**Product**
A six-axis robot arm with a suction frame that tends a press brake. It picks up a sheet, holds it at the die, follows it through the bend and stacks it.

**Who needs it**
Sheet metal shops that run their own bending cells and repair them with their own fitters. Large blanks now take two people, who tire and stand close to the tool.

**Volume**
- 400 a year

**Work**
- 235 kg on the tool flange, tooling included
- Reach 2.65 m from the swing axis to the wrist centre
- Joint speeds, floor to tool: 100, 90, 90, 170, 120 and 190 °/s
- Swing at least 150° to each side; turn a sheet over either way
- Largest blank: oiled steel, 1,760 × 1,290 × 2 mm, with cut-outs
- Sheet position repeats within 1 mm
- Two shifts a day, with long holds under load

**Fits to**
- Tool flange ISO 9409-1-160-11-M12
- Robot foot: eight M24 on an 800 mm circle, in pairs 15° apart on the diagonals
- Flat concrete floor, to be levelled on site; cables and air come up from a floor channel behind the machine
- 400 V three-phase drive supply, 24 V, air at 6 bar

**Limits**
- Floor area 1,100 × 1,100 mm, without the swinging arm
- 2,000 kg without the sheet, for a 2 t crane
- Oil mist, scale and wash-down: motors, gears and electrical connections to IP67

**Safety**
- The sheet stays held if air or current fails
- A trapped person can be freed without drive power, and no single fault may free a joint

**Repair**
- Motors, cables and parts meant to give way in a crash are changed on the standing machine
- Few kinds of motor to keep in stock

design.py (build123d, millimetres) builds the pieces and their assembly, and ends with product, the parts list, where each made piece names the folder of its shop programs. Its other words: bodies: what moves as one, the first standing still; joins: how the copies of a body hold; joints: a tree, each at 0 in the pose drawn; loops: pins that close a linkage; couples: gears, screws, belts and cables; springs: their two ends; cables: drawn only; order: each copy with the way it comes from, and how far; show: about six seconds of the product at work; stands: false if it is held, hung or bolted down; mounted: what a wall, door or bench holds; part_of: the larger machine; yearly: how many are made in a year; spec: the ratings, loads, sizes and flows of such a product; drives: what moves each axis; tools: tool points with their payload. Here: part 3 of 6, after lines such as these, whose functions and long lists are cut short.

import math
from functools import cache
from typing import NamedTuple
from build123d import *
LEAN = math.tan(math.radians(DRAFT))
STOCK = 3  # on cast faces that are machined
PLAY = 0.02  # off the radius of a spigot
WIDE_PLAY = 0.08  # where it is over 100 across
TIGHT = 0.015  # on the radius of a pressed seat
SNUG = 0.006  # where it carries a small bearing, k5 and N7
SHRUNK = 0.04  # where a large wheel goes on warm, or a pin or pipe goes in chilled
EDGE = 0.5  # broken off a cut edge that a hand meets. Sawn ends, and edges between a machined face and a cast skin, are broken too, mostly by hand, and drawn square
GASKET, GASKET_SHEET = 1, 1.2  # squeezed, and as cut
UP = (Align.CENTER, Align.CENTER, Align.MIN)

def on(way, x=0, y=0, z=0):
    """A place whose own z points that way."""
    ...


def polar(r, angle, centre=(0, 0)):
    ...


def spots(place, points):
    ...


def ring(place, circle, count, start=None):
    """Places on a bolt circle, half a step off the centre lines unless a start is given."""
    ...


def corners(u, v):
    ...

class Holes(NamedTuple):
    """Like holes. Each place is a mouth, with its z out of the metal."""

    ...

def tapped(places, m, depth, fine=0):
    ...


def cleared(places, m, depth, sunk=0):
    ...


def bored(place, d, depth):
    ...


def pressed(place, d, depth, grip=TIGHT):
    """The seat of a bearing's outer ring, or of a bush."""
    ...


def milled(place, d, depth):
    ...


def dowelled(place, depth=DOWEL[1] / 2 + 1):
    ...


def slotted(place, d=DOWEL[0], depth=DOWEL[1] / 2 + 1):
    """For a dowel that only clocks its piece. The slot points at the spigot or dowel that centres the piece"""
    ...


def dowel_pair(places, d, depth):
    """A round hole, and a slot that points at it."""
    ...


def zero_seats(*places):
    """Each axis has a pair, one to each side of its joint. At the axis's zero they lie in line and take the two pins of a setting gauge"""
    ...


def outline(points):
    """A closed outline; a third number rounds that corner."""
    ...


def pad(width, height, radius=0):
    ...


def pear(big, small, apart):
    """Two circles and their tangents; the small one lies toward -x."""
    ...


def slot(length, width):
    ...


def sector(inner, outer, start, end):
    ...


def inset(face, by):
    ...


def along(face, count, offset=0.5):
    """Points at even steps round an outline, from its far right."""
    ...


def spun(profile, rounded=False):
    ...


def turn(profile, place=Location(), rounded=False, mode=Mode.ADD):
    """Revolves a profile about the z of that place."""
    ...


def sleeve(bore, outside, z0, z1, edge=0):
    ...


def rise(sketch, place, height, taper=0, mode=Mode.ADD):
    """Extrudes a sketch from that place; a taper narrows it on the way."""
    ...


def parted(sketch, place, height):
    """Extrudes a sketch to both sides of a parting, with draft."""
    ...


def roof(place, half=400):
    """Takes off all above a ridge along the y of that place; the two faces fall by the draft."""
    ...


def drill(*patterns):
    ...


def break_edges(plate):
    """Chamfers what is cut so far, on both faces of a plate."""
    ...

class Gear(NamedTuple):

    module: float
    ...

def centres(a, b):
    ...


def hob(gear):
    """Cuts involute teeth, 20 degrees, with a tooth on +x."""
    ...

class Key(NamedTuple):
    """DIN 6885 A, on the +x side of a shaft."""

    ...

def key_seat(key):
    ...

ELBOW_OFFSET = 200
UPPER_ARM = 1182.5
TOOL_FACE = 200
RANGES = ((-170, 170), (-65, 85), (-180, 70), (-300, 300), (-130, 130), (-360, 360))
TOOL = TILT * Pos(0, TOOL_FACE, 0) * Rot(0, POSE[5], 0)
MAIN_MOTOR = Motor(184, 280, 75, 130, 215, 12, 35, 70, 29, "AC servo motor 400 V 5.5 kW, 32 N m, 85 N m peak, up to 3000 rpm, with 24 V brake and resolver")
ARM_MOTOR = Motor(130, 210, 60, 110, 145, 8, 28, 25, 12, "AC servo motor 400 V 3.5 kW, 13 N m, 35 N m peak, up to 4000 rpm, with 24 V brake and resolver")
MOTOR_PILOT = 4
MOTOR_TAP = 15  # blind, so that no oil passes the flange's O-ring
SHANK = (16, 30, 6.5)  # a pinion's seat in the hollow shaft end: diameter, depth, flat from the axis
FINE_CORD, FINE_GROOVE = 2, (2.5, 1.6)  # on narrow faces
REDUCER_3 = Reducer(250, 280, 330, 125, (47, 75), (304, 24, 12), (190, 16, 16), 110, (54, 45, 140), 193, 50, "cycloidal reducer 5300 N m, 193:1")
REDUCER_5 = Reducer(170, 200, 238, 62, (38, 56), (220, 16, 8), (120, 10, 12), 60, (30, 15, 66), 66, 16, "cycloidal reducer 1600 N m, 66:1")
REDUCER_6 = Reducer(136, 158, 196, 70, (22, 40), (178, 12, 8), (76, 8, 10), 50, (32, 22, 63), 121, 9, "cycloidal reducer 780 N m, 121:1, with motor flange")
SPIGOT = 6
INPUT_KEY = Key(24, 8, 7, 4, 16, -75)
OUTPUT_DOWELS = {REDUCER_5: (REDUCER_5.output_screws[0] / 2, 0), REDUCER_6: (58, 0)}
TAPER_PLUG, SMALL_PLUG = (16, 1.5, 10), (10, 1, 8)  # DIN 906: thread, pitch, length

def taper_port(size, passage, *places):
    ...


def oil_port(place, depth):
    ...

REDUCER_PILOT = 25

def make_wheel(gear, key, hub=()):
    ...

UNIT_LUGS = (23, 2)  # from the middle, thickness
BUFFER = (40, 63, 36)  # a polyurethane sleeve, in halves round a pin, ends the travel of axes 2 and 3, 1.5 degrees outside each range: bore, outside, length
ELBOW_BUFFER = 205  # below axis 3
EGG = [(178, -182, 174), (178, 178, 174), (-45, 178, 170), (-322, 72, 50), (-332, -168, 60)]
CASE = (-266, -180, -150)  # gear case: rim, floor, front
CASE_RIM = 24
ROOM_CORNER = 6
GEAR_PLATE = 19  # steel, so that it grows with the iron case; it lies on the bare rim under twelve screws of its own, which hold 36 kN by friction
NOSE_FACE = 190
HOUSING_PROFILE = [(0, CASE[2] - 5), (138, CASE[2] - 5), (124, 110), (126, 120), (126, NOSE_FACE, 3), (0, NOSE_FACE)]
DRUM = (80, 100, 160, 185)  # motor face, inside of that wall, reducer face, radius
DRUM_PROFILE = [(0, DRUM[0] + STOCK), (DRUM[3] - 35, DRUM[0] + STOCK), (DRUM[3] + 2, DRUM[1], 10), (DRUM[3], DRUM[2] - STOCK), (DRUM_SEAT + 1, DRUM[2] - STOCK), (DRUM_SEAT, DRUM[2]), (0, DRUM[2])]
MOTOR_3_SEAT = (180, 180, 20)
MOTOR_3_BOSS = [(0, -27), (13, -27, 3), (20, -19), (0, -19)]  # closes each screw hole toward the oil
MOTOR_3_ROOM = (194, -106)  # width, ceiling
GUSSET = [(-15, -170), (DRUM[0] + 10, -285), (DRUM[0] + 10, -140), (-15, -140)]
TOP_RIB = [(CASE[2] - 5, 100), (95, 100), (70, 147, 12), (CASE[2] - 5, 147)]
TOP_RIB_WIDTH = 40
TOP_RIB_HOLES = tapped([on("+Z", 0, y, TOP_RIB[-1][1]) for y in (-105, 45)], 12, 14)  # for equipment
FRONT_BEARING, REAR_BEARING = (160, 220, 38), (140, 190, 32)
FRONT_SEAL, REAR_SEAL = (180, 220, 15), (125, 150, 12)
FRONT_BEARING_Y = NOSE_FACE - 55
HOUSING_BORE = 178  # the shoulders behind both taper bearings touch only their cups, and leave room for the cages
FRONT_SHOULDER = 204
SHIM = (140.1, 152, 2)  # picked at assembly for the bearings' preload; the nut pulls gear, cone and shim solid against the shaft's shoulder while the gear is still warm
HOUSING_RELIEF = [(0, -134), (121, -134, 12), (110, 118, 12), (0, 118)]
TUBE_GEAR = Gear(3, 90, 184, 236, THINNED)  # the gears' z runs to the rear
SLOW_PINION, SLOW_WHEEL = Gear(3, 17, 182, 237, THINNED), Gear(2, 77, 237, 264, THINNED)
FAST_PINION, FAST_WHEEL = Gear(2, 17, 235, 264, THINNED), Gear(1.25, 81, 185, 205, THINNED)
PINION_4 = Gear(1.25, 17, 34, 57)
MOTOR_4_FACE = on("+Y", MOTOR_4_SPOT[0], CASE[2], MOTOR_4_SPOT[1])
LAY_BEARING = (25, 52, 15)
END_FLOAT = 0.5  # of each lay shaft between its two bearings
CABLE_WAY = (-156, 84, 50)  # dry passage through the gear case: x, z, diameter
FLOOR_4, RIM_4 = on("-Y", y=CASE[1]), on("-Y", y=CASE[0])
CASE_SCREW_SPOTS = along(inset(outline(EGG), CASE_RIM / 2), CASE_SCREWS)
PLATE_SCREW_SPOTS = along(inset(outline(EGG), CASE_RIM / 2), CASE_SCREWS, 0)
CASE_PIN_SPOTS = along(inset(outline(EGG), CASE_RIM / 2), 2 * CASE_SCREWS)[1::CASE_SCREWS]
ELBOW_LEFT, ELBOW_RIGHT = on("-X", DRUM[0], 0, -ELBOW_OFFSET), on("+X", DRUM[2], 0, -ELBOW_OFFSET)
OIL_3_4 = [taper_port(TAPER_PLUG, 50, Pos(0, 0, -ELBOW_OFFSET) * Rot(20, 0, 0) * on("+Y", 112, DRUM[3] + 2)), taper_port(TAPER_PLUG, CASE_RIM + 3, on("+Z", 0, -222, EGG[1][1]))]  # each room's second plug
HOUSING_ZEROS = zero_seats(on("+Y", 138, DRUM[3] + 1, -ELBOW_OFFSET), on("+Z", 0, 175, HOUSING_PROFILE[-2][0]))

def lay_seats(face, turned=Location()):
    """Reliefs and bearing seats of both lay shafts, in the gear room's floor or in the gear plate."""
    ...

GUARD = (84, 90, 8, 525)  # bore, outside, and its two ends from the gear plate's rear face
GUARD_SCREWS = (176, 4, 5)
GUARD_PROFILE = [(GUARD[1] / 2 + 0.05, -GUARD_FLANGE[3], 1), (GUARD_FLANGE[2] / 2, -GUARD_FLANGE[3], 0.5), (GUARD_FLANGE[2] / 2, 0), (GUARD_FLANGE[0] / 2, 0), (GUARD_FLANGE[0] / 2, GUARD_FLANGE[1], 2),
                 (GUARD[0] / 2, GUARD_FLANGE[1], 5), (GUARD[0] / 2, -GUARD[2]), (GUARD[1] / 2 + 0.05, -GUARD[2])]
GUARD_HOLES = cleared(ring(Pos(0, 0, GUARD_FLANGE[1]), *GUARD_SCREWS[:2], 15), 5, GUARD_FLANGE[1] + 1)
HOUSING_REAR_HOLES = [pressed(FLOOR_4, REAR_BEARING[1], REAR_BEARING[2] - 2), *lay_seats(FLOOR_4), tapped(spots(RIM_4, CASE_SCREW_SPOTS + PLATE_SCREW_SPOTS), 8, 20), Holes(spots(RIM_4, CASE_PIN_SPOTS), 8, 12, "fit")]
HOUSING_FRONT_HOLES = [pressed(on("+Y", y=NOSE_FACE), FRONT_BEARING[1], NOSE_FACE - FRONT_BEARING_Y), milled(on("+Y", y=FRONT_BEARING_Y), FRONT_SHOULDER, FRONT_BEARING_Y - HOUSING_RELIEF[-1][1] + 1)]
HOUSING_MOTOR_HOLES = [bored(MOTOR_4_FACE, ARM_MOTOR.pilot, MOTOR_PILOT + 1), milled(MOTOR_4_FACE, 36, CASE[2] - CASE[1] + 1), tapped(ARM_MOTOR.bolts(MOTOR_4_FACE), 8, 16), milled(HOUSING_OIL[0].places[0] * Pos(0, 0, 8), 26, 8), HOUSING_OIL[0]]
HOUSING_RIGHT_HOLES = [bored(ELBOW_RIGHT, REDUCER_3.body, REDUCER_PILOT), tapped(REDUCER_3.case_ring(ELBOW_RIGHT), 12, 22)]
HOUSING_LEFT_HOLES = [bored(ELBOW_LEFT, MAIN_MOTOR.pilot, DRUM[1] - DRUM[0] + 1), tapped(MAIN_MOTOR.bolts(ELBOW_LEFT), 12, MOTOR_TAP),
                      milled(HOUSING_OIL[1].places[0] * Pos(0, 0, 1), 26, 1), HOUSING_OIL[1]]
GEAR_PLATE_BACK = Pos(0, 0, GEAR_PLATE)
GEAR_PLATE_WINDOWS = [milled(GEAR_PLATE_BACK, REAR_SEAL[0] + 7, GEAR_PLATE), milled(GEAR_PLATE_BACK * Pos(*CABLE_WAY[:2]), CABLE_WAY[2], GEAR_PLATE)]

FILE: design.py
GEAR_PLATE_FITS = [bored(on("-Z"), REAR_SEAL[1], REAR_SEAL[2] + 3), *lay_seats(Location(), on("-Z")), *dowel_pair([Pos(*spot) * on("-Z") for spot in CASE_PIN_SPOTS], 8, 12)]
GEAR_PLATE_HOLES = [cleared(spots(GEAR_PLATE_BACK, CASE_SCREW_SPOTS), 8, GEAR_PLATE + 0.5), cleared(spots(GEAR_PLATE_BACK, PLATE_SCREW_SPOTS), 8, GEAR_PLATE + 0.5, 9),
                    tapped(ring(GEAR_PLATE_BACK, *GUARD_SCREWS[:2], 15), 5, 10)]
SEGMENT = (142, 168, 225, 20)  # the axis 3 stop, under seven of the reducer's screws: bore, band and horn radius, thickness
SEGMENT_GAP = math.degrees(math.asin(BUFFER[1] / 2 / ELBOW_BUFFER)) + 1.5
SEGMENT_ENDS = (RANGES[2][1] - 90 + SEGMENT_GAP, RANGES[2][0] + 270 - SEGMENT_GAP)
SEGMENT_SCREWS = [-1, *range(6)]
SEGMENT_HOLES = cleared([REDUCER_3.case_ring(Pos(0, 0, SEGMENT[3]))[k] for k in SEGMENT_SCREWS], 12, SEGMENT[3] + 1)
BRACKET = [(98, -48, 8), (316, -74, 38), (316, 10, 38), (98, 48, 8)]  # holds the harness's loop at the elbow
BRACKET_SHEET = 4
BRACKET_EYE = (274, -32, 60)
BRACKET_SCREW_SPOTS = [(112, -34), (112, 34), (132, 0)]
BRACKET_SEAT = ELBOW_LEFT * Pos(0, 0, -STOCK)
BRACKET_TAPS = tapped(spots(BRACKET_SEAT, BRACKET_SCREW_SPOTS), 6, 10)
REAR_COVER = (28, 63, 30, 8)  # rim height, whole height, shoulder, wall
REAR_HOLE = (58, 88, 12)  # radius, radius and depth of its funnel
COVER_SEAT = 24
COVER_NOTCH = (48, 24, Pos(*PLATE_SCREW_SPOTS[8], 44))  # in the lower edge, between two screws: length, width, floor
REAR_COVER_HOLES = [Holes(spots(Pos(0, 0, REAR_COVER[1]), CASE_SCREW_SPOTS), 27, REAR_COVER[1] - COVER_SEAT, "mill"), cleared(spots(Pos(0, 0, COVER_SEAT), CASE_SCREW_SPOTS), 8, COVER_SEAT + 1),
                    Holes(spots(Pos(0, 0, REAR_COVER[1]), [(-249, 27), (46, 112), (70, -90), (50, -125), (-91, -59)]), 12, REAR_COVER[3] + 3)]

TUBE_BORE = 104
TUBE_FLANGE = (118, 20, 210, 12, 130)  # radius, thickness, screw circle, screws, spigot
SHAFT_FACE = 214
RING_NUT = (130, 155, 25)
TUBE_GEAR_HUB = (156, -CASE[1] + 2, -CASE[0] - 1 - RING_NUT[2])
FRONT_JOURNAL, REAR_JOURNAL = (bearing[0] / 2 + TIGHT for bearing in (FRONT_BEARING, REAR_BEARING))
LAY_JOURNAL = LAY_BEARING[0] / 2 + SNUG
TUBE_KEY = Key(2 * REAR_JOURNAL, 20, 12, 7.5, 50, -212)
TUBE_GEAR_KEY = TUBE_KEY._replace(shaft=TUBE_KEY.shaft - 2 * SHRUNK)
NUT_END, NUT_SHOULDER = -TUBE_GEAR_HUB[2] - RING_NUT[2] - 1, 1 - TUBE_GEAR_HUB[2]
NUT_RELIEF = (126.5, 4)
SHAFT_END, SHIM_SEAT = CASE[0] - GEAR_PLATE + 2, CASE[2] + SHIM[2]
SHAFT_PROFILE = [(TUBE_BORE / 2, SHAFT_END, 2), (REAR_SEAL[0] / 2, SHAFT_END, 1.5), (REAR_SEAL[0] / 2, NUT_END), (RING_NUT[0] / 2, NUT_END, 1.5), (RING_NUT[0] / 2, NUT_SHOULDER), (REAR_JOURNAL, NUT_SHOULDER, 1),
                 (REAR_JOURNAL, SHIM_SEAT), (SHIM[1] / 2 - 1, SHIM_SEAT), (SHIM[1] / 2 - 1, FRONT_BEARING_Y - 5), (FRONT_JOURNAL, FRONT_BEARING_Y), (FRONT_JOURNAL, FRONT_BEARING_Y + FRONT_BEARING[2]), (FRONT_SEAL[0] / 2, FRONT_BEARING_Y + FRONT_BEARING[2], 1),
                 (FRONT_SEAL[0] / 2, SHAFT_FACE - TUBE_FLANGE[1]), (TUBE_FLANGE[0], SHAFT_FACE - TUBE_FLANGE[1], 1), (TUBE_FLANGE[0], SHAFT_FACE, 1), (TUBE_FLANGE[4] / 2, SHAFT_FACE, 1), (TUBE_FLANGE[4] / 2, SHAFT_FACE - 8),
                 (TUBE_BORE / 2, SHAFT_FACE - 8, 2)]
SHAFT_HOLES = tapped(ring(Pos(0, 0, SHAFT_FACE), *TUBE_FLANGE[2:4]), 12, TUBE_FLANGE[1] + 4)
FLANGE_DOWEL = Pos(TUBE_FLANGE[2] / 2, 0)
SHAFT_FITS = [dowelled(Pos(0, 0, SHAFT_FACE) * FLANGE_DOWEL), zero_seats(on("-Y", 0, -TUBE_FLANGE[0], SHAFT_FACE - TUBE_FLANGE[1] / 2))]
SLOW_KEY, FAST_KEY = Key(38, 10, 8, 5, 25, 251), Key(27, 8, 7, 4, 22, 192.5)  # they clock the wheels; the shrink fits carry over twice the peak torque
LAY_SHOULDERS = (-CASE[1], -CASE[0] - END_FLOAT)
FAST_HUB = (42, LAY_SHOULDERS[0] + 1, FAST_WHEEL.z1)


def lay_profile(*middle):
    front, rear = LAY_SHOULDERS[0] - LAY_BEARING[2] + 0.5, LAY_SHOULDERS[1] + LAY_BEARING[2] - 0.5
    return [(0, front), (LAY_JOURNAL, front, 1), (LAY_JOURNAL, LAY_SHOULDERS[0]), *middle, (LAY_JOURNAL, LAY_SHOULDERS[1]), (LAY_JOURNAL, rear, 1), (0, rear)]


SLOW_PROFILE = lay_profile((16, LAY_SHOULDERS[0]), (16, SLOW_PINION.z0), (SLOW_PINION.tip, SLOW_PINION.z0), (SLOW_PINION.tip, SLOW_PINION.z1), (SLOW_KEY.shaft / 2 + SHRUNK, SLOW_PINION.z1),
                           (SLOW_KEY.shaft / 2 + SHRUNK, SLOW_WHEEL.z1, 0.5), (16, SLOW_WHEEL.z1), (16, LAY_SHOULDERS[1]))
FAST_PROFILE = lay_profile((FAST_KEY.shaft / 2 + TIGHT, LAY_SHOULDERS[0], 0.3), (FAST_KEY.shaft / 2 + TIGHT, FAST_WHEEL.z1), (FAST_PINION.root, FAST_WHEEL.z1), (FAST_PINION.root, FAST_PINION.z0),
                           (FAST_PINION.tip, FAST_PINION.z0), (FAST_PINION.tip, FAST_PINION.z1), (14, FAST_PINION.z1), (14, LAY_SHOULDERS[1]))

WRIST_FACE = 660
ARM_TUBE = (92, 82)  # radius, bore radius
TUBE_WAIST = [(ARM_TUBE[0] + swell, face + way * (TUBE_FLANGE[1] + run)) for face, way in ((SHAFT_FACE, 1), (WRIST_FACE, -1)) for swell, run in ((3, 0), (3, 6), (0, 20))[::way]]
ARM_TUBE_PROFILE = [(TUBE_FLANGE[4] / 2 - 10, SHAFT_FACE - SPIGOT), (TUBE_FLANGE[4] / 2 - WIDE_PLAY, SHAFT_FACE - SPIGOT, 1), (TUBE_FLANGE[4] / 2 - WIDE_PLAY, SHAFT_FACE), (TUBE_FLANGE[0], SHAFT_FACE, 1), (TUBE_FLANGE[0], SHAFT_FACE + TUBE_FLANGE[1], EDGE),
                    *TUBE_WAIST, (TUBE_FLANGE[0], WRIST_FACE - TUBE_FLANGE[1], EDGE), (TUBE_FLANGE[0], WRIST_FACE, 1), (ARM_TUBE[1] + 8 - WIDE_PLAY, WRIST_FACE), (ARM_TUBE[1] + 8 - WIDE_PLAY, WRIST_FACE + SPIGOT, 1), (ARM_TUBE[1], WRIST_FACE + SPIGOT), (ARM_TUBE[1], SHAFT_FACE + 45), (TUBE_FLANGE[4] / 2 - 10, SHAFT_FACE + 15)]
HATCH = (150, 84, 3)
HATCH_SEAT = on("+X", ARM_TUBE[0] + 2, 0, 375) * Rot(0, 0, 90)
HATCH_SCREW_SPOTS = corners(58, 28)
ARM_TUBE_HOLES = [cleared(ring(Pos(0, 0, z) * side, *TUBE_FLANGE[2:4]), 12, TUBE_FLANGE[1] + 1) for z, side in ((SHAFT_FACE, on("-Z")), (WRIST_FACE, on("+Z")))]
HATCH_TAPS = tapped(spots(HATCH_SEAT, HATCH_SCREW_SPOTS), 5, 9)
ARM_TUBE_DOWELS = [dowelled(Pos(0, 0, z) * FLANGE_DOWEL * side, TUBE_FLANGE[1] + 1) for z, side in ((SHAFT_FACE, on("-Z")), (WRIST_FACE, on("+Z")))]
TUBE_DRAINS = Holes([on("+Y", 0, ARM_TUBE[0], z) for z in (SHAFT_FACE + 52, WRIST_FACE - 46)], 8, ARM_TUBE[0] - ARM_TUBE[1] + 1)

TUBE_POCKET = (48, 24, on("+X", ARM_TUBE[0] - 3, 0, 550) * Rot(0, 0, 90))  # length, width, floor


def gear_room():
    with BuildSketch() as room:
        add(inset(outline(EGG), CASE_RIM))
        with Locations(CABLE_WAY[:2]):
            Circle(CABLE_WAY[2] / 2 + 9, mode=Mode.SUBTRACT)
        with Locations(Pos(*CABLE_WAY[:2]) * Rot(0, 0, 21) * Pos(0, 30)):
            Rectangle(CABLE_WAY[2] + 18, 60, mode=Mode.SUBTRACT)
    return inset(inset(room.sketch.face(), ROOM_CORNER), -ROOM_CORNER)


CASE_SEAL = inset(gear_room(), -4).outer_wire()  # the middle of the gear plate's O-ring


@cache
def housing_outside():
    with BuildPart() as housing:
        rise(outline(EGG), RIM_4, CASE[0] - CASE[2] - 14)
        roof(on("+Y", y=CASE[2] + 12))
        turn(HOUSING_PROFILE, on("+Y"), rounded=True)
        turn(DRUM_PROFILE, on("+X", z=-ELBOW_OFFSET), rounded=True)
        parted(outline(TOP_RIB), on("+X"), TOP_RIB_WIDTH / 2)
        rise(outline(GUSSET), on("-Y", y=-MOTOR_3_ROOM[0] / 2 - 8), 55)
        rise(pad(MOTOR_3_ROOM[0], 200), ELBOW_LEFT * Pos(0, 100 - ELBOW_OFFSET - MOTOR_3_ROOM[1], -STOCK), 300, mode=Mode.SUBTRACT)
        rise(pad(*MOTOR_3_SEAT), ELBOW_LEFT, -STOCK)
    return housing.part


@cache
def housing_rooms():
    """What the cores leave: gear room with the tube's bore and the cable way, and the reducer's room."""
    with BuildPart() as gears:
        turn(HOUSING_RELIEF, on("+Y"), rounded=True)
        turn(sleeve(0, REDUCER_3.body + 36, DRUM[0] - 4, DRUM[2]), on("+X", z=-ELBOW_OFFSET), mode=Mode.SUBTRACT)
        rise(pad(400, 400), Pos(0, 0, MOTOR_3_ROOM[1] + 14), -50, mode=Mode.SUBTRACT)
        rise(gear_room(), FLOOR_4, CASE[1] - CASE[0] + 40)
        turn(sleeve(0, HOUSING_BORE, CASE[1] - 1, NOSE_FACE + 50), on("+Y"))
        turn(sleeve(0, FRONT_SHOULDER - 6, HOUSING_RELIEF[-1][1] - 1, NOSE_FACE), on("+Y"))
        turn(sleeve(0, FRONT_BEARING[1] - 6, FRONT_BEARING_Y + 3, NOSE_FACE + 50), on("+Y"))
    with BuildPart() as reducer:
        wide, pilot = REDUCER_3.body / 2 + 2, REDUCER_3.body / 2 - 3
        turn([(0, DRUM[0] - 20), (MAIN_MOTOR.pilot / 2 - 4, DRUM[0] - 20), (MAIN_MOTOR.pilot / 2 - 4, DRUM[1]), (wide, DRUM[1], 6), (wide, DRUM[2] - REDUCER_PILOT + 1), (pilot, DRUM[2] - REDUCER_PILOT + 1),
              (pilot, DRUM[2] + 40), (0, DRUM[2] + 40)], on("+X", z=-ELBOW_OFFSET), rounded=True)
        for place in MAIN_MOTOR.bolts(ELBOW_LEFT):
            turn(MOTOR_3_BOSS, place, rounded=True, mode=Mode.SUBTRACT)
    return gears.part, reducer.part, on("+Y", CABLE_WAY[0], 0, CABLE_WAY[1]) * spun(sleeve(0, CABLE_WAY[2], CASE[0] - 40, CASE[2] + 40))


def make_arm_housing():
    with BuildPart() as housing:
        add(housing_outside())
        add(housing_rooms(), mode=Mode.SUBTRACT)
        rise(pad(*MOTOR_OPENING), MOTOR_4_FACE, 12, mode=Mode.SUBTRACT)
        drill(*HOUSING_REAR_HOLES, *HOUSING_FRONT_HOLES, *HOUSING_MOTOR_HOLES, *HOUSING_RIGHT_HOLES, *HOUSING_LEFT_HOLES, *OIL_3_4, TOP_RIB_HOLES, BRACKET_TAPS, HOUSING_ZEROS)
    return housing.part


def make_stop_segment():
    bore, band, horn, thick = SEGMENT
    start, end = SEGMENT_ENDS
    with BuildSketch() as plan:
        add([sector(bore, band, start - 4, end + 9), sector(bore, horn, start, end)])
        add(sector(band + 12, horn + 1, start + 18, end - 18), mode=Mode.SUBTRACT)
        fillet(plan.vertices(), 3)
    with BuildPart() as segment:
        rise(plan.sketch, Location(), thick)
        drill(SEGMENT_HOLES)
    return segment.part


def make_elbow_bracket():
    with BuildPart() as bracket:
        top = Pos(0, 0, BRACKET_SHEET)
        rise(outline(BRACKET), Location(), BRACKET_SHEET)
        drill(cleared(spots(top, BRACKET_SCREW_SPOTS), 6, BRACKET_SHEET), milled(top * Pos(*BRACKET_EYE[:2]), BRACKET_EYE[2], BRACKET_SHEET))
    return bracket.part


def make_case_o_ring():
    with BuildPart() as seal:
        with BuildSketch(Plane(CASE_SEAL @ 0, z_dir=CASE_SEAL % 0)):
            Circle(FINE_CORD / 2)
        sweep(path=CASE_SEAL)
    return seal.part


def make_gear_plate():
    groove = Face(CASE_SEAL.offset_2d(FINE_GROOVE[0] / 2), [CASE_SEAL.offset_2d(-FINE_GROOVE[0] / 2)])
    with BuildPart() as plate:
        rise(outline(EGG), Location(), GEAR_PLATE)
        rise(groove, Location(), FINE_GROOVE[1], mode=Mode.SUBTRACT)
        drill(*GEAR_PLATE_WINDOWS, *GEAR_PLATE_FITS, *GEAR_PLATE_HOLES)
    return plate.part


def make_guard_flange():
    with BuildPart() as flange:
        turn(GUARD_PROFILE)
        drill(GUARD_HOLES)
    return flange.part


def make_guard_tube():
    with BuildPart() as tube:
        turn(sleeve(*GUARD[:2], -GUARD[3], -GUARD[2]))
    return tube.part


def stepped(shape, levels):
    """Sections of a cover: its outline, drawn in by so much at each height."""
    return [Pos(0, 0, z) * (inset(shape, by) if by else inset(shape, 0.01)) for z, by in levels]


@cache
def rear_cover_outside():
    rim, height, shoulder, wall = REAR_COVER
    with BuildPart() as cover:
        loft(stepped(outline(EGG), [(0, 0), (rim, 1.5), (rim + 8, 5), (height - 5, shoulder - 7), (height, shoulder)]), ruled=True)
        turn([(0, height - REAR_HOLE[2]), (REAR_HOLE[0], height - REAR_HOLE[2]), (REAR_HOLE[1], height), (0, height)], mode=Mode.SUBTRACT)
    return cover.part


@cache
def rear_cover_room():
    rim, height, shoulder, wall = REAR_COVER
    with BuildPart() as room:
        loft(stepped(outline(EGG), [(-1, shoulder), (height - wall, shoulder + 4)]), ruled=True)
        turn([(0, height - REAR_HOLE[2] - 6), (REAR_HOLE[0] + 4, height - REAR_HOLE[2] - 6), (REAR_HOLE[1] + 5, height - wall), (0, height - wall)], mode=Mode.SUBTRACT)
        turn([(0, 0), (REAR_HOLE[0] + 2, 0), (REAR_HOLE[0], height - REAR_HOLE[2]), (0, height - REAR_HOLE[2])])
    return room.part


def make_rear_cover():
    with BuildPart() as cover:
        add(rear_cover_outside())
        add(rear_cover_room(), mode=Mode.SUBTRACT)
        rise(slot(*COVER_NOTCH[:2]), COVER_NOTCH[2], REAR_COVER[1], mode=Mode.SUBTRACT)
        drill(*REAR_COVER_HOLES)
    return cover.part


def make_tube_shaft():
    with BuildPart() as shaft:
        turn(SHAFT_PROFILE)
        turn(sleeve(NUT_RELIEF[0], RING_NUT[1], NUT_SHOULDER - NUT_RELIEF[1], NUT_SHOULDER), mode=Mode.SUBTRACT)
        key_seat(TUBE_KEY)
        drill(SHAFT_HOLES, *SHAFT_FITS)
    return shaft.part


def make_tube_gear():
    return make_wheel(TUBE_GEAR, TUBE_GEAR_KEY, TUBE_GEAR_HUB)


def make_slow_wheel():
    return make_wheel(SLOW_WHEEL, SLOW_KEY)


def make_fast_wheel():
    return make_wheel(FAST_WHEEL, FAST_KEY, FAST_HUB)


def make_pinion_shaft(profile, gear, key):
    with BuildPart() as shaft:
        turn(profile)
        hob(gear)
        key_seat(key)
    return shaft.part


def make_slow_shaft():
    return make_pinion_shaft(SLOW_PROFILE, SLOW_PINION, SLOW_KEY)


def make_fast_shaft():
    return make_pinion_shaft(FAST_PROFILE, FAST_PINION, FAST_KEY)


def pinion_profile(gear):
    foot = ARM_MOTOR.shaft_length - SHANK[1]
    return [(0, foot), (SHANK[0] / 2 + TIGHT, foot, 1), (SHANK[0] / 2 + TIGHT, gear.z0), (gear.tip, gear.z0), (gear.tip, gear.z1), (0, gear.z1)]


def make_motor_pinion(gear):
    with BuildPart() as pinion:
        turn(pinion_profile(gear))
        hob(gear)
        rise(pad(4, SHANK[0]), Pos(SHANK[2] + 2, 0, ARM_MOTOR.shaft_length - SHANK[1]), SHANK[1] - 5, mode=Mode.SUBTRACT)
    return pinion.part


def make_pinion_4():
    return make_motor_pinion(PINION_4)


def make_ring_nut():
    with BuildPart() as nut:
        turn(sleeve(*RING_NUT[:2], 0, RING_NUT[2], 1))
        with Locations((0, 0, 0)), PolarLocations(RING_NUT[1] / 2, 4):
            Box(10, 12, RING_NUT[2], align=UP, mode=Mode.SUBTRACT)
    return nut.part


def hatch_pad():
    return Solid.make_loft([(HATCH_SEAT * Pos(0, 0, z) * pad(HATCH[0] + grow, HATCH[1] + grow, 24 + grow / 2)).outer_wire() for z, grow in ((-28, 10), (0, 4))], ruled=True)


def hatch_opening():
    return Solid.extrude(HATCH_SEAT * Pos(0, 0, 20) * slot(HATCH[0] - 44, HATCH[1] - 36), Plane(HATCH_SEAT).z_dir * -60)


def make_arm_tube():
    with BuildPart() as tube:
        add(hatch_pad())
        turn(sleeve(0, 2 * ARM_TUBE[1], SHAFT_FACE, WRIST_FACE), mode=Mode.SUBTRACT)
        turn(ARM_TUBE_PROFILE)
        add(hatch_opening(), mode=Mode.SUBTRACT)
        rise(slot(*TUBE_POCKET[:2]), TUBE_POCKET[2], 5, mode=Mode.SUBTRACT)
        drill(*ARM_TUBE_HOLES, *ARM_TUBE_DOWELS, HATCH_TAPS, TUBE_DRAINS)
    return tube.part


def make_hatch():
    with BuildPart() as hatch:
        rise(pad(*HATCH[:2], 24), Location(), HATCH[2])
        drill(cleared(spots(Pos(0, 0, HATCH[2]), HATCH_SCREW_SPOTS), 5, HATCH[2]))
    return hatch.part


# ---------------------------------------------------------------- wrist; its x is axis 5
PEAR = (160, 120, 335)  # radius at axis 5, radius at the rear, distance
CHEEK = (106, 138, 165)  # inner face, floor, rim
CHEEK_RIM = 21
WRIST_REAR = WRIST_FACE - UPPER_ARM
FORK_ROOT, FORK_BLEND = -226, 30
WRIST_BODY = (240, 190, 40, -440)  # width, height, corner, rear
COLLAR_PROFILE = [(0, WRIST_REAR), (TUBE_FLANGE[0], WRIST_REAR), (TUBE_FLANGE[0], WRIST_REAR + 50, 10), (90, WRIST_BODY[3] + 50), (0, WRIST_BODY[3] + 50)]
WRIST_ROOM = (204, 160, -465, -242)  # width, height, 40 behind its rear, front
LEFT_RELIEF = (18, 78)  # depth, radius of the bearing's boss
PINION_5, IDLER, WHEEL_5 = Gear(2, 30, 27, 45), Gear(2, 106, 166, 184), Gear(2, 75, 166, 184)
IDLER_Y = -centres(IDLER, WHEEL_5)
MOTOR_5_Y = IDLER_Y - centres(PINION_5, IDLER)
HUB_FACE = 100
RIGHT_FLOOR = on("+X", CHEEK[1])
MOTOR_5_FACE = RIGHT_FLOOR * Pos(MOTOR_5_Y, 0)
MOTOR_OPENING = (ARM_MOTOR.side + 6, ARM_MOTOR.side + 6, 14)
MOTOR_PLATE = (196, 24, 164)  # diameter, thickness, screw circle
MOTOR_PLATE_PIN_SPOTS = [polar(MOTOR_PLATE[2] / 2, angle) for angle in (105, 285)]
MOTOR_PLATE_PROFILE = [(ARM_MOTOR.pilot / 2, 0, 0.5), (MOTOR_PLATE[0] / 2, 0, 0.5), (MOTOR_PLATE[0] / 2, MOTOR_PLATE[1], 0.5), (18, MOTOR_PLATE[1], 0.5), (18, MOTOR_PILOT + 1), (ARM_MOTOR.pilot / 2, MOTOR_PILOT + 1)]
MOTOR_PLATE_TOP = Pos(0, 0, MOTOR_PLATE[1])
MOTOR_PLATE_HOLES = [cleared(ring(MOTOR_PLATE_TOP, MOTOR_PLATE[2], 4, 0), 8, MOTOR_PLATE[1] + 1, 12), tapped(ARM_MOTOR.bolts(on("-Z")), 8, MOTOR_TAP),
                     *dowel_pair([Pos(*spot) * on("-Z") for spot in MOTOR_PLATE_PIN_SPOTS], 6, 12)]
STUD_SCREWS = (54, 3, 6)
IDLER_SEAT = 152
IDLER_BEARING = (20, 47, 14)
END_WASHER = (8.4, 30, 2)
WHEEL_5_KEY = INPUT_KEY._replace(shaft=INPUT_KEY.shaft - 2 * TIGHT)
STUD_PROFILE = [(0, CHEEK[1] - 8), (10 - PLAY, CHEEK[1] - 8, 1), (10 - PLAY, CHEEK[1]), (35, CHEEK[1], 0.5), (35, CHEEK[1] + 6, 0.5), (13, CHEEK[1] + 6), (13, IDLER_SEAT), (IDLER_BEARING[0] / 2, IDLER_SEAT),
                (IDLER_BEARING[0] / 2, IDLER_SEAT + 2 * IDLER_BEARING[2] - 0.5, 1), (0, IDLER_SEAT + 2 * IDLER_BEARING[2] - 0.5)]
STUD_HOLES = [cleared(ring(Pos(0, 0, CHEEK[1] + 6), *STUD_SCREWS[:2], 0), 6, 7), tapped([Pos(0, 0, STUD_PROFILE[-1][1])], 8, 16)]
IDLER_BORE = IDLER_BEARING[1] - 2 * SNUG
IDLER_PROFILE = [(IDLER_BORE / 2, IDLER_SEAT, 0.5), (32, IDLER_SEAT, 1), (32, IDLER.z0), (IDLER.tip, IDLER.z0), (IDLER.tip, IDLER.z1), (20, IDLER.z1, 0.5), (20, IDLER_SEAT + 2 * IDLER_BEARING[2]), (IDLER_BORE / 2, IDLER_SEAT + 2 * IDLER_BEARING[2])]
# Reducer 5 alone locates the tilt body. The trunnion's rollers float 1.5 each way on their plain inner ring, and keep 0.015 to 0.05 of their C3 clearance after both fits.
TRUNNION_BEARING = (80, 125, 22)
TRUNNION_GRIP = 0.03  # on the radius of its seat, which stays tight up to 68 C
TRUNNION_BOSS = 144  # the face that the bearing is flush with
TRUNNION_SHOULDER = TRUNNION_BOSS - TRUNNION_BEARING[2]
TRUNNION_SEAL = (78, 100, 10)
BOSS_FACE, SEAL_FACE = on("-X", -TRUNNION_BOSS), on("-X", 2 - TRUNNION_SHOULDER)
RETAINER = (99, 154, 3)  # clamps the outer ring and keeps its grease in: bore, outside, thickness
RETAINER_SCREWS = (140, 6, 5)
TRUNNION_SCREWS = (58, 6, 6)
TRUNNION = (40, 46, 97, TRUNNION_BOSS + 6)  # bore, spigot, flange, outer face
TRUNNION_O_RING = 68
TRUNNION_JOURNAL = TRUNNION_BEARING[0] / 2 + TIGHT  # the plain ring goes on warm, against the flange
TRUNNION_PROFILE = [(TRUNNION[0] / 2, HUB_FACE - 4, 1), (TRUNNION[1] / 2 - PLAY, HUB_FACE - 4, 0.5), (TRUNNION[1] / 2 - PLAY, HUB_FACE), (TRUNNION_SEAL[0] / 2 - 1, HUB_FACE), (TRUNNION_SEAL[0] / 2, HUB_FACE + 3),
                    (TRUNNION_SEAL[0] / 2, TRUNNION_SHOULDER - 2), (TRUNNION_JOURNAL, TRUNNION_SHOULDER), (TRUNNION_JOURNAL, TRUNNION_BOSS), (TRUNNION[2] / 2, TRUNNION_BOSS), (TRUNNION[2] / 2, TRUNNION[3], 0.5),
                    (TRUNNION[0] / 2, TRUNNION[3], 3)]
TRUNNION_HOLES = cleared(ring(Pos(0, 0, TRUNNION[3]), *TRUNNION_SCREWS[:2]), 6, TRUNNION[3] + 1 - HUB_FACE)
WRIST_COVER = (14, 38, 23, 8)  # rim height, whole height, shoulder, wall
WRIST_DISHES = [(0, 70, 3), (-165, 33, 2), (-300, 33, 2)]  # place, radius, depth
WRIST_SCREW_SPOTS = along(inset(pear(*PEAR), CHEEK_RIM / 2), 22)
WRIST_COVER_HOLES = [cleared(spots(Pos(0, 0, WRIST_COVER[1]), WRIST_SCREW_SPOTS), 6, WRIST_COVER[1] + 1, WRIST_COVER[1] - WRIST_COVER[0] + 1)]
COVER_PORT = taper_port(SMALL_PLUG, 0, Pos(WRIST_DISHES[1][0], 0, WRIST_COVER[1] - WRIST_DISHES[1][2]))  # drains the gear side when axis 4 turns it down
HOSE_PORT = (on("+Z", -45, -425, 40), 36)
WRIST_OIL = oil_port(on("+Y", (CHEEK[1] + CHEEK[2]) / 2, PEAR[0] - 2), CHEEK_RIM + 2)
FORK_RIGHT_HOLES = [bored(RIGHT_FLOOR, REDUCER_5.body, CHEEK[1] - CHEEK[0] + 1), tapped(REDUCER_5.case_ring(RIGHT_FLOOR), 8, 16), tapped(ring(MOTOR_5_FACE, MOTOR_PLATE[2], 4, 0), 8, 16), Holes(spots(MOTOR_5_FACE, MOTOR_PLATE_PIN_SPOTS), 6, 10, "fit"),
                    Holes([RIGHT_FLOOR * Pos(IDLER_Y, 0)], 20, 10, "fit"), tapped(ring(RIGHT_FLOOR * Pos(IDLER_Y, 0), *STUD_SCREWS[:2], 0), 6, 12), tapped(spots(on("+X", CHEEK[2]), WRIST_SCREW_SPOTS), 6, 14)]
FORK_LEFT_HOLES = [pressed(BOSS_FACE, *TRUNNION_BEARING[1:], TRUNNION_GRIP), bored(SEAL_FACE, *TRUNNION_SEAL[1:]), tapped(ring(BOSS_FACE, *RETAINER_SCREWS[:2]), 5, 11),
                   tapped(spots(on("-X", -CHEEK[2]), WRIST_SCREW_SPOTS), 6, 14)]
WRIST_BULKHEAD = (2 * ARM_TUBE[1] + 15, 4, -40, 50)  # shuts the wrist; the tube's spigot presses it on its gasket: diameter, thickness, x and diameter of its grommet's hole
WRIST_BULKHEAD_SEAT = on("+Y", y=WRIST_REAR + SPIGOT)
FORK_REAR_HOLES = [bored(on("-Y", y=WRIST_REAR), 2 * ARM_TUBE[1] + 16, SPIGOT + WRIST_BULKHEAD[1] + GASKET), tapped(ring(on("-Y", y=WRIST_REAR), *TUBE_FLANGE[2:4]), 12, 23), dowelled(on("-Y", y=WRIST_REAR) * FLANGE_DOWEL)]
JUNCTION_6 = (56, 36, 36, on("-X", LEFT_RELIEF[0] - CHEEK[1] - 3, -170) * Rot(0, 0, 90))  # motor 6's leads come out through the trunnion and plug in here, under the left cover
FORK_SMALL_HOLES = [tapped(spots(JUNCTION_6[3], [(-UNIT_LUGS[0], 0), (UNIT_LUGS[0], 0)]), 3, 8), zero_seats(on("+Z", -124, 0, PEAR[0])),
                    tapped([Rot(0, 30, 0) * on("+X", TUBE_FLANGE[0], WRIST_REAR + 25)], 8, 12)]

FLANGE_6 = 25
OUTPUT_6 = TOOL_FACE - FLANGE_6
TILT_FACE = OUTPUT_6 - REDUCER_6.flange_at[1]
TILT_PROFILE = [(0, -86), (90, -82, 35), (92, 92, 8), (100, 102, 4), (100, TILT_FACE), (0, TILT_FACE)]
TILT_ROOM = [(0, -74), (80, -74, 20), (80, 104), (REDUCER_6.body / 2 - 3, 104), (REDUCER_6.body / 2 - 3, TILT_FACE + 50), (0, TILT_FACE + 50)]
TILT_HUB = 86
TILT_FRONT_HOLES = [bored(on("+Y", y=TILT_FACE), REDUCER_6.body, TILT_FACE - 103), tapped(REDUCER_6.case_ring(on("+Y", y=TILT_FACE)), 8, 16)]
TILT_PAD = 68  # the inside of the right wall, under the screws
TILT_RIGHT_HOLES = [bored(on("+X", HUB_FACE), REDUCER_5.spigot, SPIGOT + 1), tapped(REDUCER_5.output_ring(on("+X", HUB_FACE)), 12, 21), slotted(on("+X", HUB_FACE) * Pos(*OUTPUT_DOWELS[REDUCER_5]))]
TILT_ZEROS = zero_seats(on("+Z", -86, 0, TILT_HUB - 5.5), on("+Z", 0, 118, TILT_PROFILE[-2][0]))
TILT_LEFT_HOLES = [bored(on("-X", -HUB_FACE), TRUNNION[1], 5), tapped(ring(on("-X", -HUB_FACE), *TRUNNION_SCREWS[:2]), 6, 12)]
TOOL_CIRCLE = (160, 12, 12)  # ISO 9409-1-160-11-M12: eleven threads and a dowel hole
TOOL_PILOT = (100, 8)
TOOL_SPOTS = [polar(TOOL_CIRCLE[0] / 2, 30 * k) for k in range(TOOL_CIRCLE[1])]
FLANGE_PROFILE = [(REDUCER_6.spigot / 2, -FLANGE_6, 0.5), (100, -FLANGE_6, 1), (100, 0, 1), (TOOL_PILOT[0] / 2, 0, 1), (TOOL_PILOT[0] / 2, -TOOL_PILOT[1]), (REDUCER_6.spigot / 2, -TOOL_PILOT[1], 0.5)]
FLANGE_HOLES = [cleared(REDUCER_6.output_ring(Pos(0, 0, -TOOL_PILOT[1])), 10, FLANGE_6 - TOOL_PILOT[1] + 1, 8), tapped(spots(Location(), TOOL_SPOTS[1:]), 12, FLANGE_6 + 4), Holes(spots(Location(), TOOL_SPOTS[:1]), 12, 14, "fit")]
FLANGE_FITS = [slotted(Pos(*OUTPUT_DOWELS[REDUCER_6]) * on("-Z", z=-FLANGE_6)), zero_seats(on("-Y", 0, -FLANGE_PROFILE[1][0], -FLANGE_6 / 2))]


@cache
def fork_outside():
    front = FORK_ROOT + FORK_BLEND + 10
    half = [(WRIST_BODY[0] / 2, WRIST_BODY[3], 0), (WRIST_BODY[0] / 2, front, 0), (CHEEK[0] + 1, front, 0), (CHEEK[0] + 1, FORK_ROOT, FORK_BLEND)]
    with BuildPart() as body:
        parted(outline(half + [(-x, y, r) for x, y, r in half[::-1]]), Location(), WRIST_BODY[1] / 2 + 5)
        rise(pad(WRIST_BODY[0] + 2, *WRIST_BODY[1:3]), on("-Y"), -WRIST_REAR, mode=Mode.INTERSECT)
    with BuildPart() as fork:
        rise(pear(*PEAR), on("+X", -CHEEK[2]), 2 * CHEEK[2])
        rise(outline([(side * (CHEEK[0] + abs(z) * LEAN), side * z) for side in (-1, 1) for z in (-200, 0, 200)]), on("-Y", y=200), 800, mode=Mode.SUBTRACT)
        add(body.part)
        turn(COLLAR_PROFILE, on("+Y"), rounded=True)
    return fork.part


@cache
def fork_room():
    with BuildPart() as room:
        rise(inset(pear(*PEAR), CHEEK_RIM + 2), on("+X", -CHEEK[1] - 1), LEFT_RELIEF[0] - 2)
        for side in (-1, 1):
            rise(inset(pear(*PEAR), CHEEK_RIM), on("+X", side * CHEEK[1]), side * 60)
        turn(sleeve(0, 2 * LEFT_RELIEF[1], -TRUNNION_BOSS, 0), BOSS_FACE, mode=Mode.SUBTRACT)
        rise(pad(*WRIST_ROOM[:2], 30), on("+Y", y=WRIST_ROOM[2] + 40), WRIST_ROOM[3] - WRIST_ROOM[2] - 40)
        turn(sleeve(0, WRIST_ROOM[1] - 2, WRIST_REAR - 50, WRIST_ROOM[2] + 45), on("+Y"))
        rise(pad(*MOTOR_OPENING), MOTOR_5_FACE * Pos(0, 0, 1), -2 * CHEEK[1] - 2)
        turn(sleeve(0, REDUCER_5.body - 6, -CHEEK[1], 1), RIGHT_FLOOR)
        turn(sleeve(0, TRUNNION_BEARING[1] - 12, 0, 40), SEAL_FACE)
        turn(sleeve(0, TRUNNION_SEAL[1] - 8, -CHEEK[1], 1), BOSS_FACE)
        turn(sleeve(0, HOSE_PORT[1], 0, 90), HOSE_PORT[0])
    return room.part


def make_wrist_fork():
    with BuildPart() as fork:
        add(fork_outside())
        add(fork_room(), mode=Mode.SUBTRACT)
        drill(*FORK_RIGHT_HOLES, *FORK_LEFT_HOLES, *FORK_REAR_HOLES, *FORK_SMALL_HOLES, milled(WRIST_OIL.places[0] * Pos(0, 0, 3), 23, 3), WRIST_OIL)
    return fork.part


def make_wrist_bulkhead():
    d, thick, x, hole = WRIST_BULKHEAD
    with BuildPart() as disc:
        turn(sleeve(0, d, 0, thick))
        drill(milled(Pos(x, 0, thick), hole, thick))
    return disc.part


def make_bulkhead_gasket():
    with BuildPart() as gasket:
        turn(sleeve(WRIST_ROOM[1], WRIST_BULKHEAD[0], 0, GASKET_SHEET))
    return gasket.part


@cache
def wrist_cover_outside():
    rim, height, shoulder, wall = WRIST_COVER
    with BuildPart() as cover:
        loft(stepped(pear(*PEAR), [(0, 0), (rim, 0.6), (rim + 10, 3.5), (height - 4, shoulder - 8), (height, shoulder)]), ruled=True)
        for x, radius, depth in WRIST_DISHES:
            turn([(0, -depth), (radius - depth, -depth), (radius, 0), (0, 0)], Pos(x, 0, height), mode=Mode.SUBTRACT)
    return cover.part


@cache
def wrist_cover_room():
    rim, height, shoulder, wall = WRIST_COVER
    with BuildPart() as room:
        loft(stepped(pear(*PEAR), [(-1, CHEEK_RIM), (height - wall - 4, shoulder + 1), (height - wall, shoulder + 5)]), ruled=True)
    return room.part


@cache
def make_wrist_cover():
    with BuildPart() as cover:
        add(wrist_cover_outside())
        add(wrist_cover_room(), mode=Mode.SUBTRACT)
        drill(*WRIST_COVER_HOLES, COVER_PORT)
    return cover.part


@cache
def make_wrist_gasket():
    with BuildPart() as gasket:
        rise(pear(*PEAR), Location(), GASKET_SHEET)
        rise(inset(pear(*PEAR), CHEEK_RIM), Location(), GASKET_SHEET, mode=Mode.SUBTRACT)
        drill(cleared(spots(Pos(0, 0, GASKET_SHEET), WRIST_SCREW_SPOTS), 6, GASKET_SHEET))
    return gasket.part

def make_motor_plate():
    with BuildPart() as plate:
        turn(MOTOR_PLATE_PROFILE)
        drill(*MOTOR_PLATE_HOLES)
    return plate.part


def make_motor_plate_gasket():
    with BuildPart() as gasket:
        top = Pos(0, 0, GASKET_SHEET)
        turn(sleeve(0, MOTOR_PLATE[0], 0, GASKET_SHEET))
        rise(pad(*MOTOR_OPENING), Location(), GASKET_SHEET, mode=Mode.SUBTRACT)
        drill(cleared(ring(top, MOTOR_PLATE[2], 4, 0), 8, GASKET_SHEET), cleared(spots(top, MOTOR_PLATE_PIN_SPOTS), 6, GASKET_SHEET))
    return gasket.part


def make_pinion_5():
    return make_motor_pinion(PINION_5)


def make_idler():
    with BuildPart() as idler:
        turn(IDLER_PROFILE)
        hob(IDLER)
    return idler.part


def make_idler_stud():
    with BuildPart() as stud:
        turn(STUD_PROFILE)
        drill(*STUD_HOLES)
    return stud.part


def make_wheel_5():
    return make_wheel(WHEEL_5, WHEEL_5_KEY)


def make_trunnion():
    with BuildPart() as trunnion:
        turn(TRUNNION_PROFILE)
        drill(TRUNNION_HOLES)
    return trunnion.part


def make_retainer():
    with BuildPart() as retainer:
        turn(sleeve(*RETAINER[:2], 0, RETAINER[2]))
        drill(cleared(ring(Pos(0, 0, RETAINER[2]), *RETAINER_SCREWS[:2]), 5, RETAINER[2]))
    return retainer.part


@cache
def tilt_outside():
    with BuildPart() as body:
        turn(TILT_PROFILE, on("+Y"), rounded=True)
        turn([(0, -HUB_FACE), (TILT_HUB - 6, -HUB_FACE), (TILT_HUB - 3, 0), (TILT_HUB - 6, HUB_FACE), (0, HUB_FACE)], on("+X"))
    return body.part


@cache
def tilt_room():
    with BuildPart() as room:
        turn(TILT_ROOM, on("+Y"), rounded=True)
        turn(sleeve(0, 2 * TILT_HUB - 12, TILT_PAD, HUB_FACE), on("+X"), mode=Mode.SUBTRACT)
        turn(sleeve(0, TRUNNION[0], 0, HUB_FACE + 50), on("-X"))
    return room.part


def make_tilt_body():
    with BuildPart() as body:
        add(tilt_outside())
        add(tilt_room(), mode=Mode.SUBTRACT)
        turn(sleeve(TRUNNION_O_RING + FINE_CORD - FINE_GROOVE[0], TRUNNION_O_RING + FINE_CORD + FINE_GROOVE[0], -FINE_GROOVE[1], 0), on("-X", -HUB_FACE), mode=Mode.SUBTRACT)
        drill(*TILT_FRONT_HOLES, *TILT_RIGHT_HOLES, *TILT_LEFT_HOLES, TILT_ZEROS)
    return body.part


def make_tool_flange():
    with BuildPart() as flange:
        turn(FLANGE_PROFILE)
        drill(*FLANGE_HOLES, *FLANGE_FITS)
    return flange.part


# ---------------------------------------------------------------- suction frame; its z is axis 6, from the tool face
GRIPPER = TOOL * on("+Y")
PEDESTAL_TOP = 200
ADAPTER_FLANGE = 20
ADAPTER_SCREWS = (108, 8, 10)
ADAPTER_PROFILE = [(42, -5, 0.5), (TOOL_PILOT[0] / 2 - PLAY, -5, 1), (TOOL_PILOT[0] / 2 - PLAY, 0), (100, 0, 1), (100, ADAPTER_FLANGE, 1), (66, ADAPTER_FLANGE), (66, PEDESTAL_TOP, 1), (42, PEDESTAL_TOP, 0.5)]
ADAPTER_SPOTS = TOOL_SPOTS[1::2]
ADAPTER_UNDER_HOLES = [cleared([Pos(*spot) * on("-Z") for spot in ADAPTER_SPOTS], 12, ADAPTER_FLANGE + 1), slotted(Pos(*TOOL_SPOTS[0]) * on("-Z"), 12, 14)]
ADAPTER_TOP_HOLES = [tapped(ring(Pos(0, 0, PEDESTAL_TOP), *ADAPTER_SCREWS[:2]), 10, 22)]
PROFILE = 45  # aluminium section with 10 mm slots
PROFILE_SLOT = [(5, 22.5), (5, 16.5), (10, 16.5), (10, 14), (5, 9.5)]
PROFILE_BORE = 10
RAIL, RAIL_Y, CROSS_X = 1700, 246, 735
CROSS = 2 * RAIL_Y - PROFILE
CARRIER = (260, 2 * RAIL_Y + PROFILE, 12)
RAIL_Z = PEDESTAL_TOP + CARRIER[2] + PROFILE / 2
CARRIER_SCREW_SPOTS = [(x, side * RAIL_Y) for x in (-100, 0, 100) for side in (-1, 1)]
EJECTOR = (150, 50, 40, (0, 150))  # with valve, non-return valve, filter and vacuum switch
EJECTOR_SPOTS = [(EJECTOR[3][0] + side * 65, EJECTOR[3][1]) for side in (-1, 1)]
RESERVOIR = (80, 130, (0, -150))  # on the ejector's hole pattern: diameter, length, place
RESERVOIR_SPOTS = [(u, RESERVOIR[2][1]) for u, _ in EJECTOR_SPOTS]
HOSE_CLAMP = (36, 30, 27, 20, (-38, 205))  # DIN 3015 twin clamp, which takes the spiral leads' pull: length, width, height, between its bores, place
CARRIER_TAPS = tapped(spots(Pos(0, 0, CARRIER[2]), [*EJECTOR_SPOTS, *RESERVOIR_SPOTS, HOSE_CLAMP[4]]), 6, CARRIER[2] + 2)
RAIL_HOLES = cleared(spots(Pos(0, 0, CARRIER[2]), CARRIER_SCREW_SPOTS), 8, CARRIER[2] + 1)
RAIL_WASHER = (8.4, 16, 1.6)
GUSSET_PLATE = [(-75, 22, 5), (-75, -15, 5), (-22, -85, 5), (22, -85, 5), (75, -15, 5), (75, 22, 5)]
GUSSET_SHEET = 6
GUSSET_EYE = (0, -8, 40)
GUSSET_SCREW_SPOTS = [(-55, 0), (55, 0), (0, -65)]
GUSSET_PLACES = [Pos(x, y, RAIL_Z - PROFILE / 2 - GUSSET_SHEET) * Rot(0, 0, 180 * (y < 0)) for x, y in corners(CROSS_X, RAIL_Y)]
CUP_X = (-620, -410, -200, 200, 410, 620)
HOLDER = (44, 90, 6, 45)  # width, length, thickness, reach
HOLDER_PLACES = [Pos(x, side * RAIL_Y, RAIL_Z + PROFILE / 2) * Rot(0, 0, 180 * (side < 0)) for side in (1, -1) for x in CUP_X]
HOLDER_SCREW_SPOTS = [(-11, 0), (11, 0)]
STEM_HOLE = Holes([Pos(0, HOLDER[3], HOLDER[2])], 16.5, HOLDER[2])
STEM_NUT = (24, 8, 16)  # across flats, height, thread
SLOT_NUT = (19, 16, 6.5)
STEM_TOP, STEM_TAIL = 52, -26
CUP = (80, 28, 13.16, 9.5)  # lip, height, G1/4 spigot and its length
BLANK = (1760, 1290, 2, (-110, 110))
BLANK_HOLES = [(-335, 95), *[(side * x, y) for side in (-1, 1) for x, y in ((445, -525), (545, -525), (435, 525), (580, 525))]]
BLANK_SLOTS = [(side * x, y) for side in (-1, 1) for x, y in ((492, -612), (845, -505))]
BLANK_Z = RAIL_Z + PROFILE / 2 + STEM_TOP + CUP[1]


def profile_corners():
    quarter = [(PROFILE / 2, PROFILE / 2, 3), *PROFILE_SLOT, *[(-u, v) for u, v in PROFILE_SLOT[::-1]]]
    return [(*polar(math.hypot(*p[:2]), math.degrees(math.atan2(p[1], p[0])) + 90 * k), *p[2:]) for k in range(4) for p in quarter]


def make_profile(length):
    with BuildPart() as bar:
        rise(outline(profile_corners()), Pos(0, 0, -length / 2), length)
        turn(sleeve(0, PROFILE_BORE, -length / 2, length / 2), mode=Mode.SUBTRACT)
    return bar.part


@cache
def make_rail():
    return make_profile(RAIL)


@cache
def make_cross_member():
    return make_profile(CROSS)


def make_adapter():
    with BuildPart() as adapter:
        turn(ADAPTER_PROFILE)
        drill(*ADAPTER_UNDER_HOLES, *ADAPTER_TOP_HOLES)
    return adapter.part


def make_carrier_plate():
    with BuildPart() as plate:
        top = Pos(0, 0, CARRIER[2])
        rise(pad(*CARRIER[:2], 10), Location(), CARRIER[2])
        drill(milled(top, 2 * ADAPTER_PROFILE[0][0], CARRIER[2]))
        break_edges(plate)
        drill(cleared(ring(top, *ADAPTER_SCREWS[:2]), 10, CARRIER[2]), RAIL_HOLES, CARRIER_TAPS)
    return plate.part


@cache
def make_gusset():
    with BuildPart() as gusset:
        top = Pos(0, 0, GUSSET_SHEET)
        rise(outline(GUSSET_PLATE), Location(), GUSSET_SHEET)
        drill(cleared(spots(top, GUSSET_SCREW_SPOTS), 8, GUSSET_SHEET), milled(top * Pos(*GUSSET_EYE[:2]), GUSSET_EYE[2], GUSSET_SHEET))
    return gusset.part


@cache
def make_cup_holder():
    with BuildPart() as holder:
        rise(pad(*HOLDER[:2], 8), Pos(0, HOLDER[3] / 2), HOLDER[2])
        drill(cleared(spots(Pos(0, 0, HOLDER[2]), HOLDER_SCREW_SPOTS), 8, HOLDER[2]), STEM_HOLE)
    return holder.part


@cache
def make_slot_nut():
    """It lies under the slot's lips, with its length along x and z = 0 at the profile's face."""
    lips = PROFILE_SLOT[1][1] - PROFILE / 2
    with BuildPart() as nut:
        rise(outline([(-4.9, -2), (-4.9, lips), (-9, lips), (-9, lips - 2.5), (-4.5, lips - SLOT_NUT[2]), (4.5, lips - SLOT_NUT[2]), (9, lips - 2.5), (9, lips), (4.9, lips), (4.9, -2)]), on("+X", -SLOT_NUT[0] / 2), SLOT_NUT[0])
        turn(sleeve(0, 8, -20, 0), mode=Mode.SUBTRACT)
    return nut.part


@cache
def make_cup_stem():
    with BuildPart() as stem:  # hose socket with check valve, threaded guide, collar, spring and head
        turn([(3, STEM_TAIL), (6.5, STEM_TAIL, 1), (6.5, -12), (8, -12, 1), (8, HOLDER[2]), (11, HOLDER[2]), (11, HOLDER[2] + 6), (7, HOLDER[2] + 6), (7, STEM_TOP - 16), (10, STEM_TOP - 16), (10, STEM_TOP),
              (CUP[2] / 2, STEM_TOP), (CUP[2] / 2, STEM_TOP - CUP[3] - 1.5), (3, STEM_TOP - CUP[3] - 1.5)])
    return stem.part


@cache
def make_cup():
    with BuildPart() as cup:
        turn([(3, -CUP[3]), (CUP[2] / 2, -CUP[3]), (CUP[2] / 2, 0), (10, 0), (10, 13), (29, CUP[1] - 9), (CUP[0] / 2, CUP[1] - 1), (CUP[0] / 2, CUP[1]), (26, CUP[1] - 6), (3, CUP[1] - 6)])
    return cup.part


def make_ejector():
    with BuildPart() as ejector:
        rise(pad(*EJECTOR[:2], 4), Location(), 8)
        rise(pad(EJECTOR[0] - 40, EJECTOR[1], 4), Location(), EJECTOR[2])
        drill(cleared(spots(Pos(-EJECTOR[3][0], -EJECTOR[3][1], 8), EJECTOR_SPOTS), 6, 8))
    return ejector.part


def make_reservoir():
    d, length, (x, y) = RESERVOIR
    with BuildPart() as tank:
        rise(pad(*EJECTOR[:2], 4), Location(), 8)
        turn(sleeve(0, d, -length / 2, length / 2, 10), on("+Y", z=d / 2 + 2))
        turn(sleeve(0, d - 4, 2 - length / 2, length / 2 - 2, 9), on("+Y", z=d / 2 + 2), mode=Mode.SUBTRACT)
        turn(sleeve(8, 16, d - 1, d + 14, 0.5))
        drill(cleared(spots(Pos(-x, -y, 8), RESERVOIR_SPOTS), 6, 8), milled(Pos(0, 0, d + 14), 8, 20))
    return tank.part


def make_hose_clamp():
    length, width, height, apart, _ = HOSE_CLAMP
    with BuildPart() as clamp:
        rise(pad(length, width, 3), Location(), height)
        for side in (-1, 1):
            turn(sleeve(0, GAUGE["air"], -width, width), on("+Y", side * apart / 2, 0, height / 2), mode=Mode.SUBTRACT)
        drill(cleared([Pos(0, 0, height)], 6, height))
    return clamp.part


def make_blank():
    with BuildPart() as blank:
        rise(outline([(u, v, 40 * (u < 0 > v)) for u, v in corners(BLANK[0] / 2, BLANK[1] / 2)]), Location(), BLANK[2])
        drill(Holes(spots(Pos(0, 0, BLANK[2]), BLANK_HOLES), 20, BLANK[2], "mill"))
        for u, v in BLANK_SLOTS:
            rise(slot(56, 16), Pos(u, v) * Rot(0, 0, 90), BLANK[2], mode=Mode.SUBTRACT)
    return blank.part


# ---------------------------------------------------------------- where the units stand
def heads(place, holes):
    """Where the heads of the screws bear that go into these holes."""
    return [place * mouth * Pos(0, 0, -holes.seat[1] if holes.seat else 0) for mouth in holes.places]


def far_heads(place, holes, thickness):
    return [place * mouth * on("-Z", z=-thickness) for mouth in holes.places]
